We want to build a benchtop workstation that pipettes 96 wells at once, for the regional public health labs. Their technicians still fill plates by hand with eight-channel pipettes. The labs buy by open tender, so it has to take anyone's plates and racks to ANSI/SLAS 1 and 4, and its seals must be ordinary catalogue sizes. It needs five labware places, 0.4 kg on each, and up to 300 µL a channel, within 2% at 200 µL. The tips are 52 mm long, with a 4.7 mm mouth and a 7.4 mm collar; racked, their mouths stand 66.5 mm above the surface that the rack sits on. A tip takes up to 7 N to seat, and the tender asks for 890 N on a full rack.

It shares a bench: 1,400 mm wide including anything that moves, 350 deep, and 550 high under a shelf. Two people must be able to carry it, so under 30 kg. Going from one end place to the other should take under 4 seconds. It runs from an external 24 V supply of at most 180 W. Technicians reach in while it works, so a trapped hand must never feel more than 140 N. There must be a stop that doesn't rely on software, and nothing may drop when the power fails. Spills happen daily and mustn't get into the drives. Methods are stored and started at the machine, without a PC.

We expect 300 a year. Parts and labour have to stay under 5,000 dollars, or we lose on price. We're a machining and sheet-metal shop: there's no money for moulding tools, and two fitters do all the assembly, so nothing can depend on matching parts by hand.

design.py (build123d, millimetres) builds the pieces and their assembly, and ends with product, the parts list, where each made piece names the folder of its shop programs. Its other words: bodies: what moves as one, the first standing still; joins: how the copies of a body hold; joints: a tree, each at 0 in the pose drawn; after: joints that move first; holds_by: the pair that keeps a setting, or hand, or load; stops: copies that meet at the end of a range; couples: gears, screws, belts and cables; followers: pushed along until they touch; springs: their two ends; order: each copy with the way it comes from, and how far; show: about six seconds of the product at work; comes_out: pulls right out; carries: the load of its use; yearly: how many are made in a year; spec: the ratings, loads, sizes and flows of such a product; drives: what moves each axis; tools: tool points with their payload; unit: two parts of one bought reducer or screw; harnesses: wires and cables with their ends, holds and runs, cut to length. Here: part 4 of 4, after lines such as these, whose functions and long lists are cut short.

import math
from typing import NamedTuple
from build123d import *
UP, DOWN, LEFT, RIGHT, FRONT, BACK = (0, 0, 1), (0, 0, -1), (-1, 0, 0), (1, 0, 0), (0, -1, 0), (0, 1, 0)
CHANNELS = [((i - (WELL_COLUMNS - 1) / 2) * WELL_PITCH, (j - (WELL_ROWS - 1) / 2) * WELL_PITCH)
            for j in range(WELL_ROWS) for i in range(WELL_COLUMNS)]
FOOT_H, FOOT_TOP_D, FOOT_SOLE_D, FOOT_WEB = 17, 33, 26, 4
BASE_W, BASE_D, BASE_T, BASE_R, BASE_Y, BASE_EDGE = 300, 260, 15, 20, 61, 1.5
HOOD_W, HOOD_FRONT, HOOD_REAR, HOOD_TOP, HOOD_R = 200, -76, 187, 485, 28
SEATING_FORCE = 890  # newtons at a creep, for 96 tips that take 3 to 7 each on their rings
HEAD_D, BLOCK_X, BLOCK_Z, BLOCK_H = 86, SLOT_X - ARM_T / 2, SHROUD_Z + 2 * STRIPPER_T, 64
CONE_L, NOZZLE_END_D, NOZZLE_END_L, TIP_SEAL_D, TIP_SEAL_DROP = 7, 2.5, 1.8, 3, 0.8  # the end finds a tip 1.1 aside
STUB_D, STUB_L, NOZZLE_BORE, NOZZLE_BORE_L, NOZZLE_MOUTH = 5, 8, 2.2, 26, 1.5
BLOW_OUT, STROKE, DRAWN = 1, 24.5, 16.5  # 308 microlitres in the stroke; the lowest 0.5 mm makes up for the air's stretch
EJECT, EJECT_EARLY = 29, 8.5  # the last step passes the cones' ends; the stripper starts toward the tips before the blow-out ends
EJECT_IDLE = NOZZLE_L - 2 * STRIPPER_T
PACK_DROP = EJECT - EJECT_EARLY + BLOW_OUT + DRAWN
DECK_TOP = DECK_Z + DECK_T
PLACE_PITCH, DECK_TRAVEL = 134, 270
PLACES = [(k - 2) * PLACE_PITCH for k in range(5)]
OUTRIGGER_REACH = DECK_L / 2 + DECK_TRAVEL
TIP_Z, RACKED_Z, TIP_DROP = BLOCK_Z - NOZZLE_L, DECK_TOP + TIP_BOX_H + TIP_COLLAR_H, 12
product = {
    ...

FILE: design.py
    "show": [
        {"move": {"lift": -70}, "seconds": 0.6},
        {"move": {"pistons": STROKE - DRAWN}, "seconds": 0.4},
        {"move": {"lift": 0}, "seconds": 0.6},
        {"move": {"deck": -PLACES[3]}, "seconds": 0.5},
        {"move": {"lift": -62}, "seconds": 0.5},
        {"move": {"pistons": STROKE / 2 - DRAWN}, "seconds": 0.4},
        {"move": {"lift": -20}, "seconds": 0.4},
        {"move": {"deck": -PLACES[4]}, "seconds": 0.5},
        {"move": {"lift": -70}, "seconds": 0.4},
        {"move": {"pistons": -DRAWN - BLOW_OUT}, "seconds": 0.4},
        {"move": {"lift": 0}, "seconds": 0.5},
        {"move": {"deck": DECK_TRAVEL}, "seconds": 1.1},
        {"move": {"deck": -PLACES[0]}, "seconds": 0.1},  # every place is approached from the same side
        {"move": {"lift": RACKED_Z + TIP_DROP - TIP_Z}, "seconds": 0.5},
        {"move": {"pistons": EJECT - EJECT_IDLE - PACK_DROP}, "seconds": 0.3},
        {"move": {"pistons": -PACK_DROP, "tips": TIP_DROP}, "seconds": 0.4},
    ],
    "spec": {
        "size": [2 * OUTRIGGER_REACH + FOOT_TOP_D, BASE_Y + BASE_D / 2 - HOOD_FRONT, HOOD_TOP],
        "grams": 26000,
        "volts": 24, "watts": 180,
        "loads": [{"on": "Cylinder block-1", "newtons": SEATING_FORCE, "way": UP, "at": [0, 0, BLOCK_Z]},
                  {"on": "Deck-1", "newtons": SEATING_FORCE, "way": DOWN, "at": [0, 0, DECK_TOP]}],
        "flows": [{"of": "air", "bar": 0.1, "in": [*CHANNELS[0], TIP_Z - CONE_L + 1], "out": [*CHANNELS[0], BLOCK_Z + STUB_L + 3], "bore": 1}],
    },
}
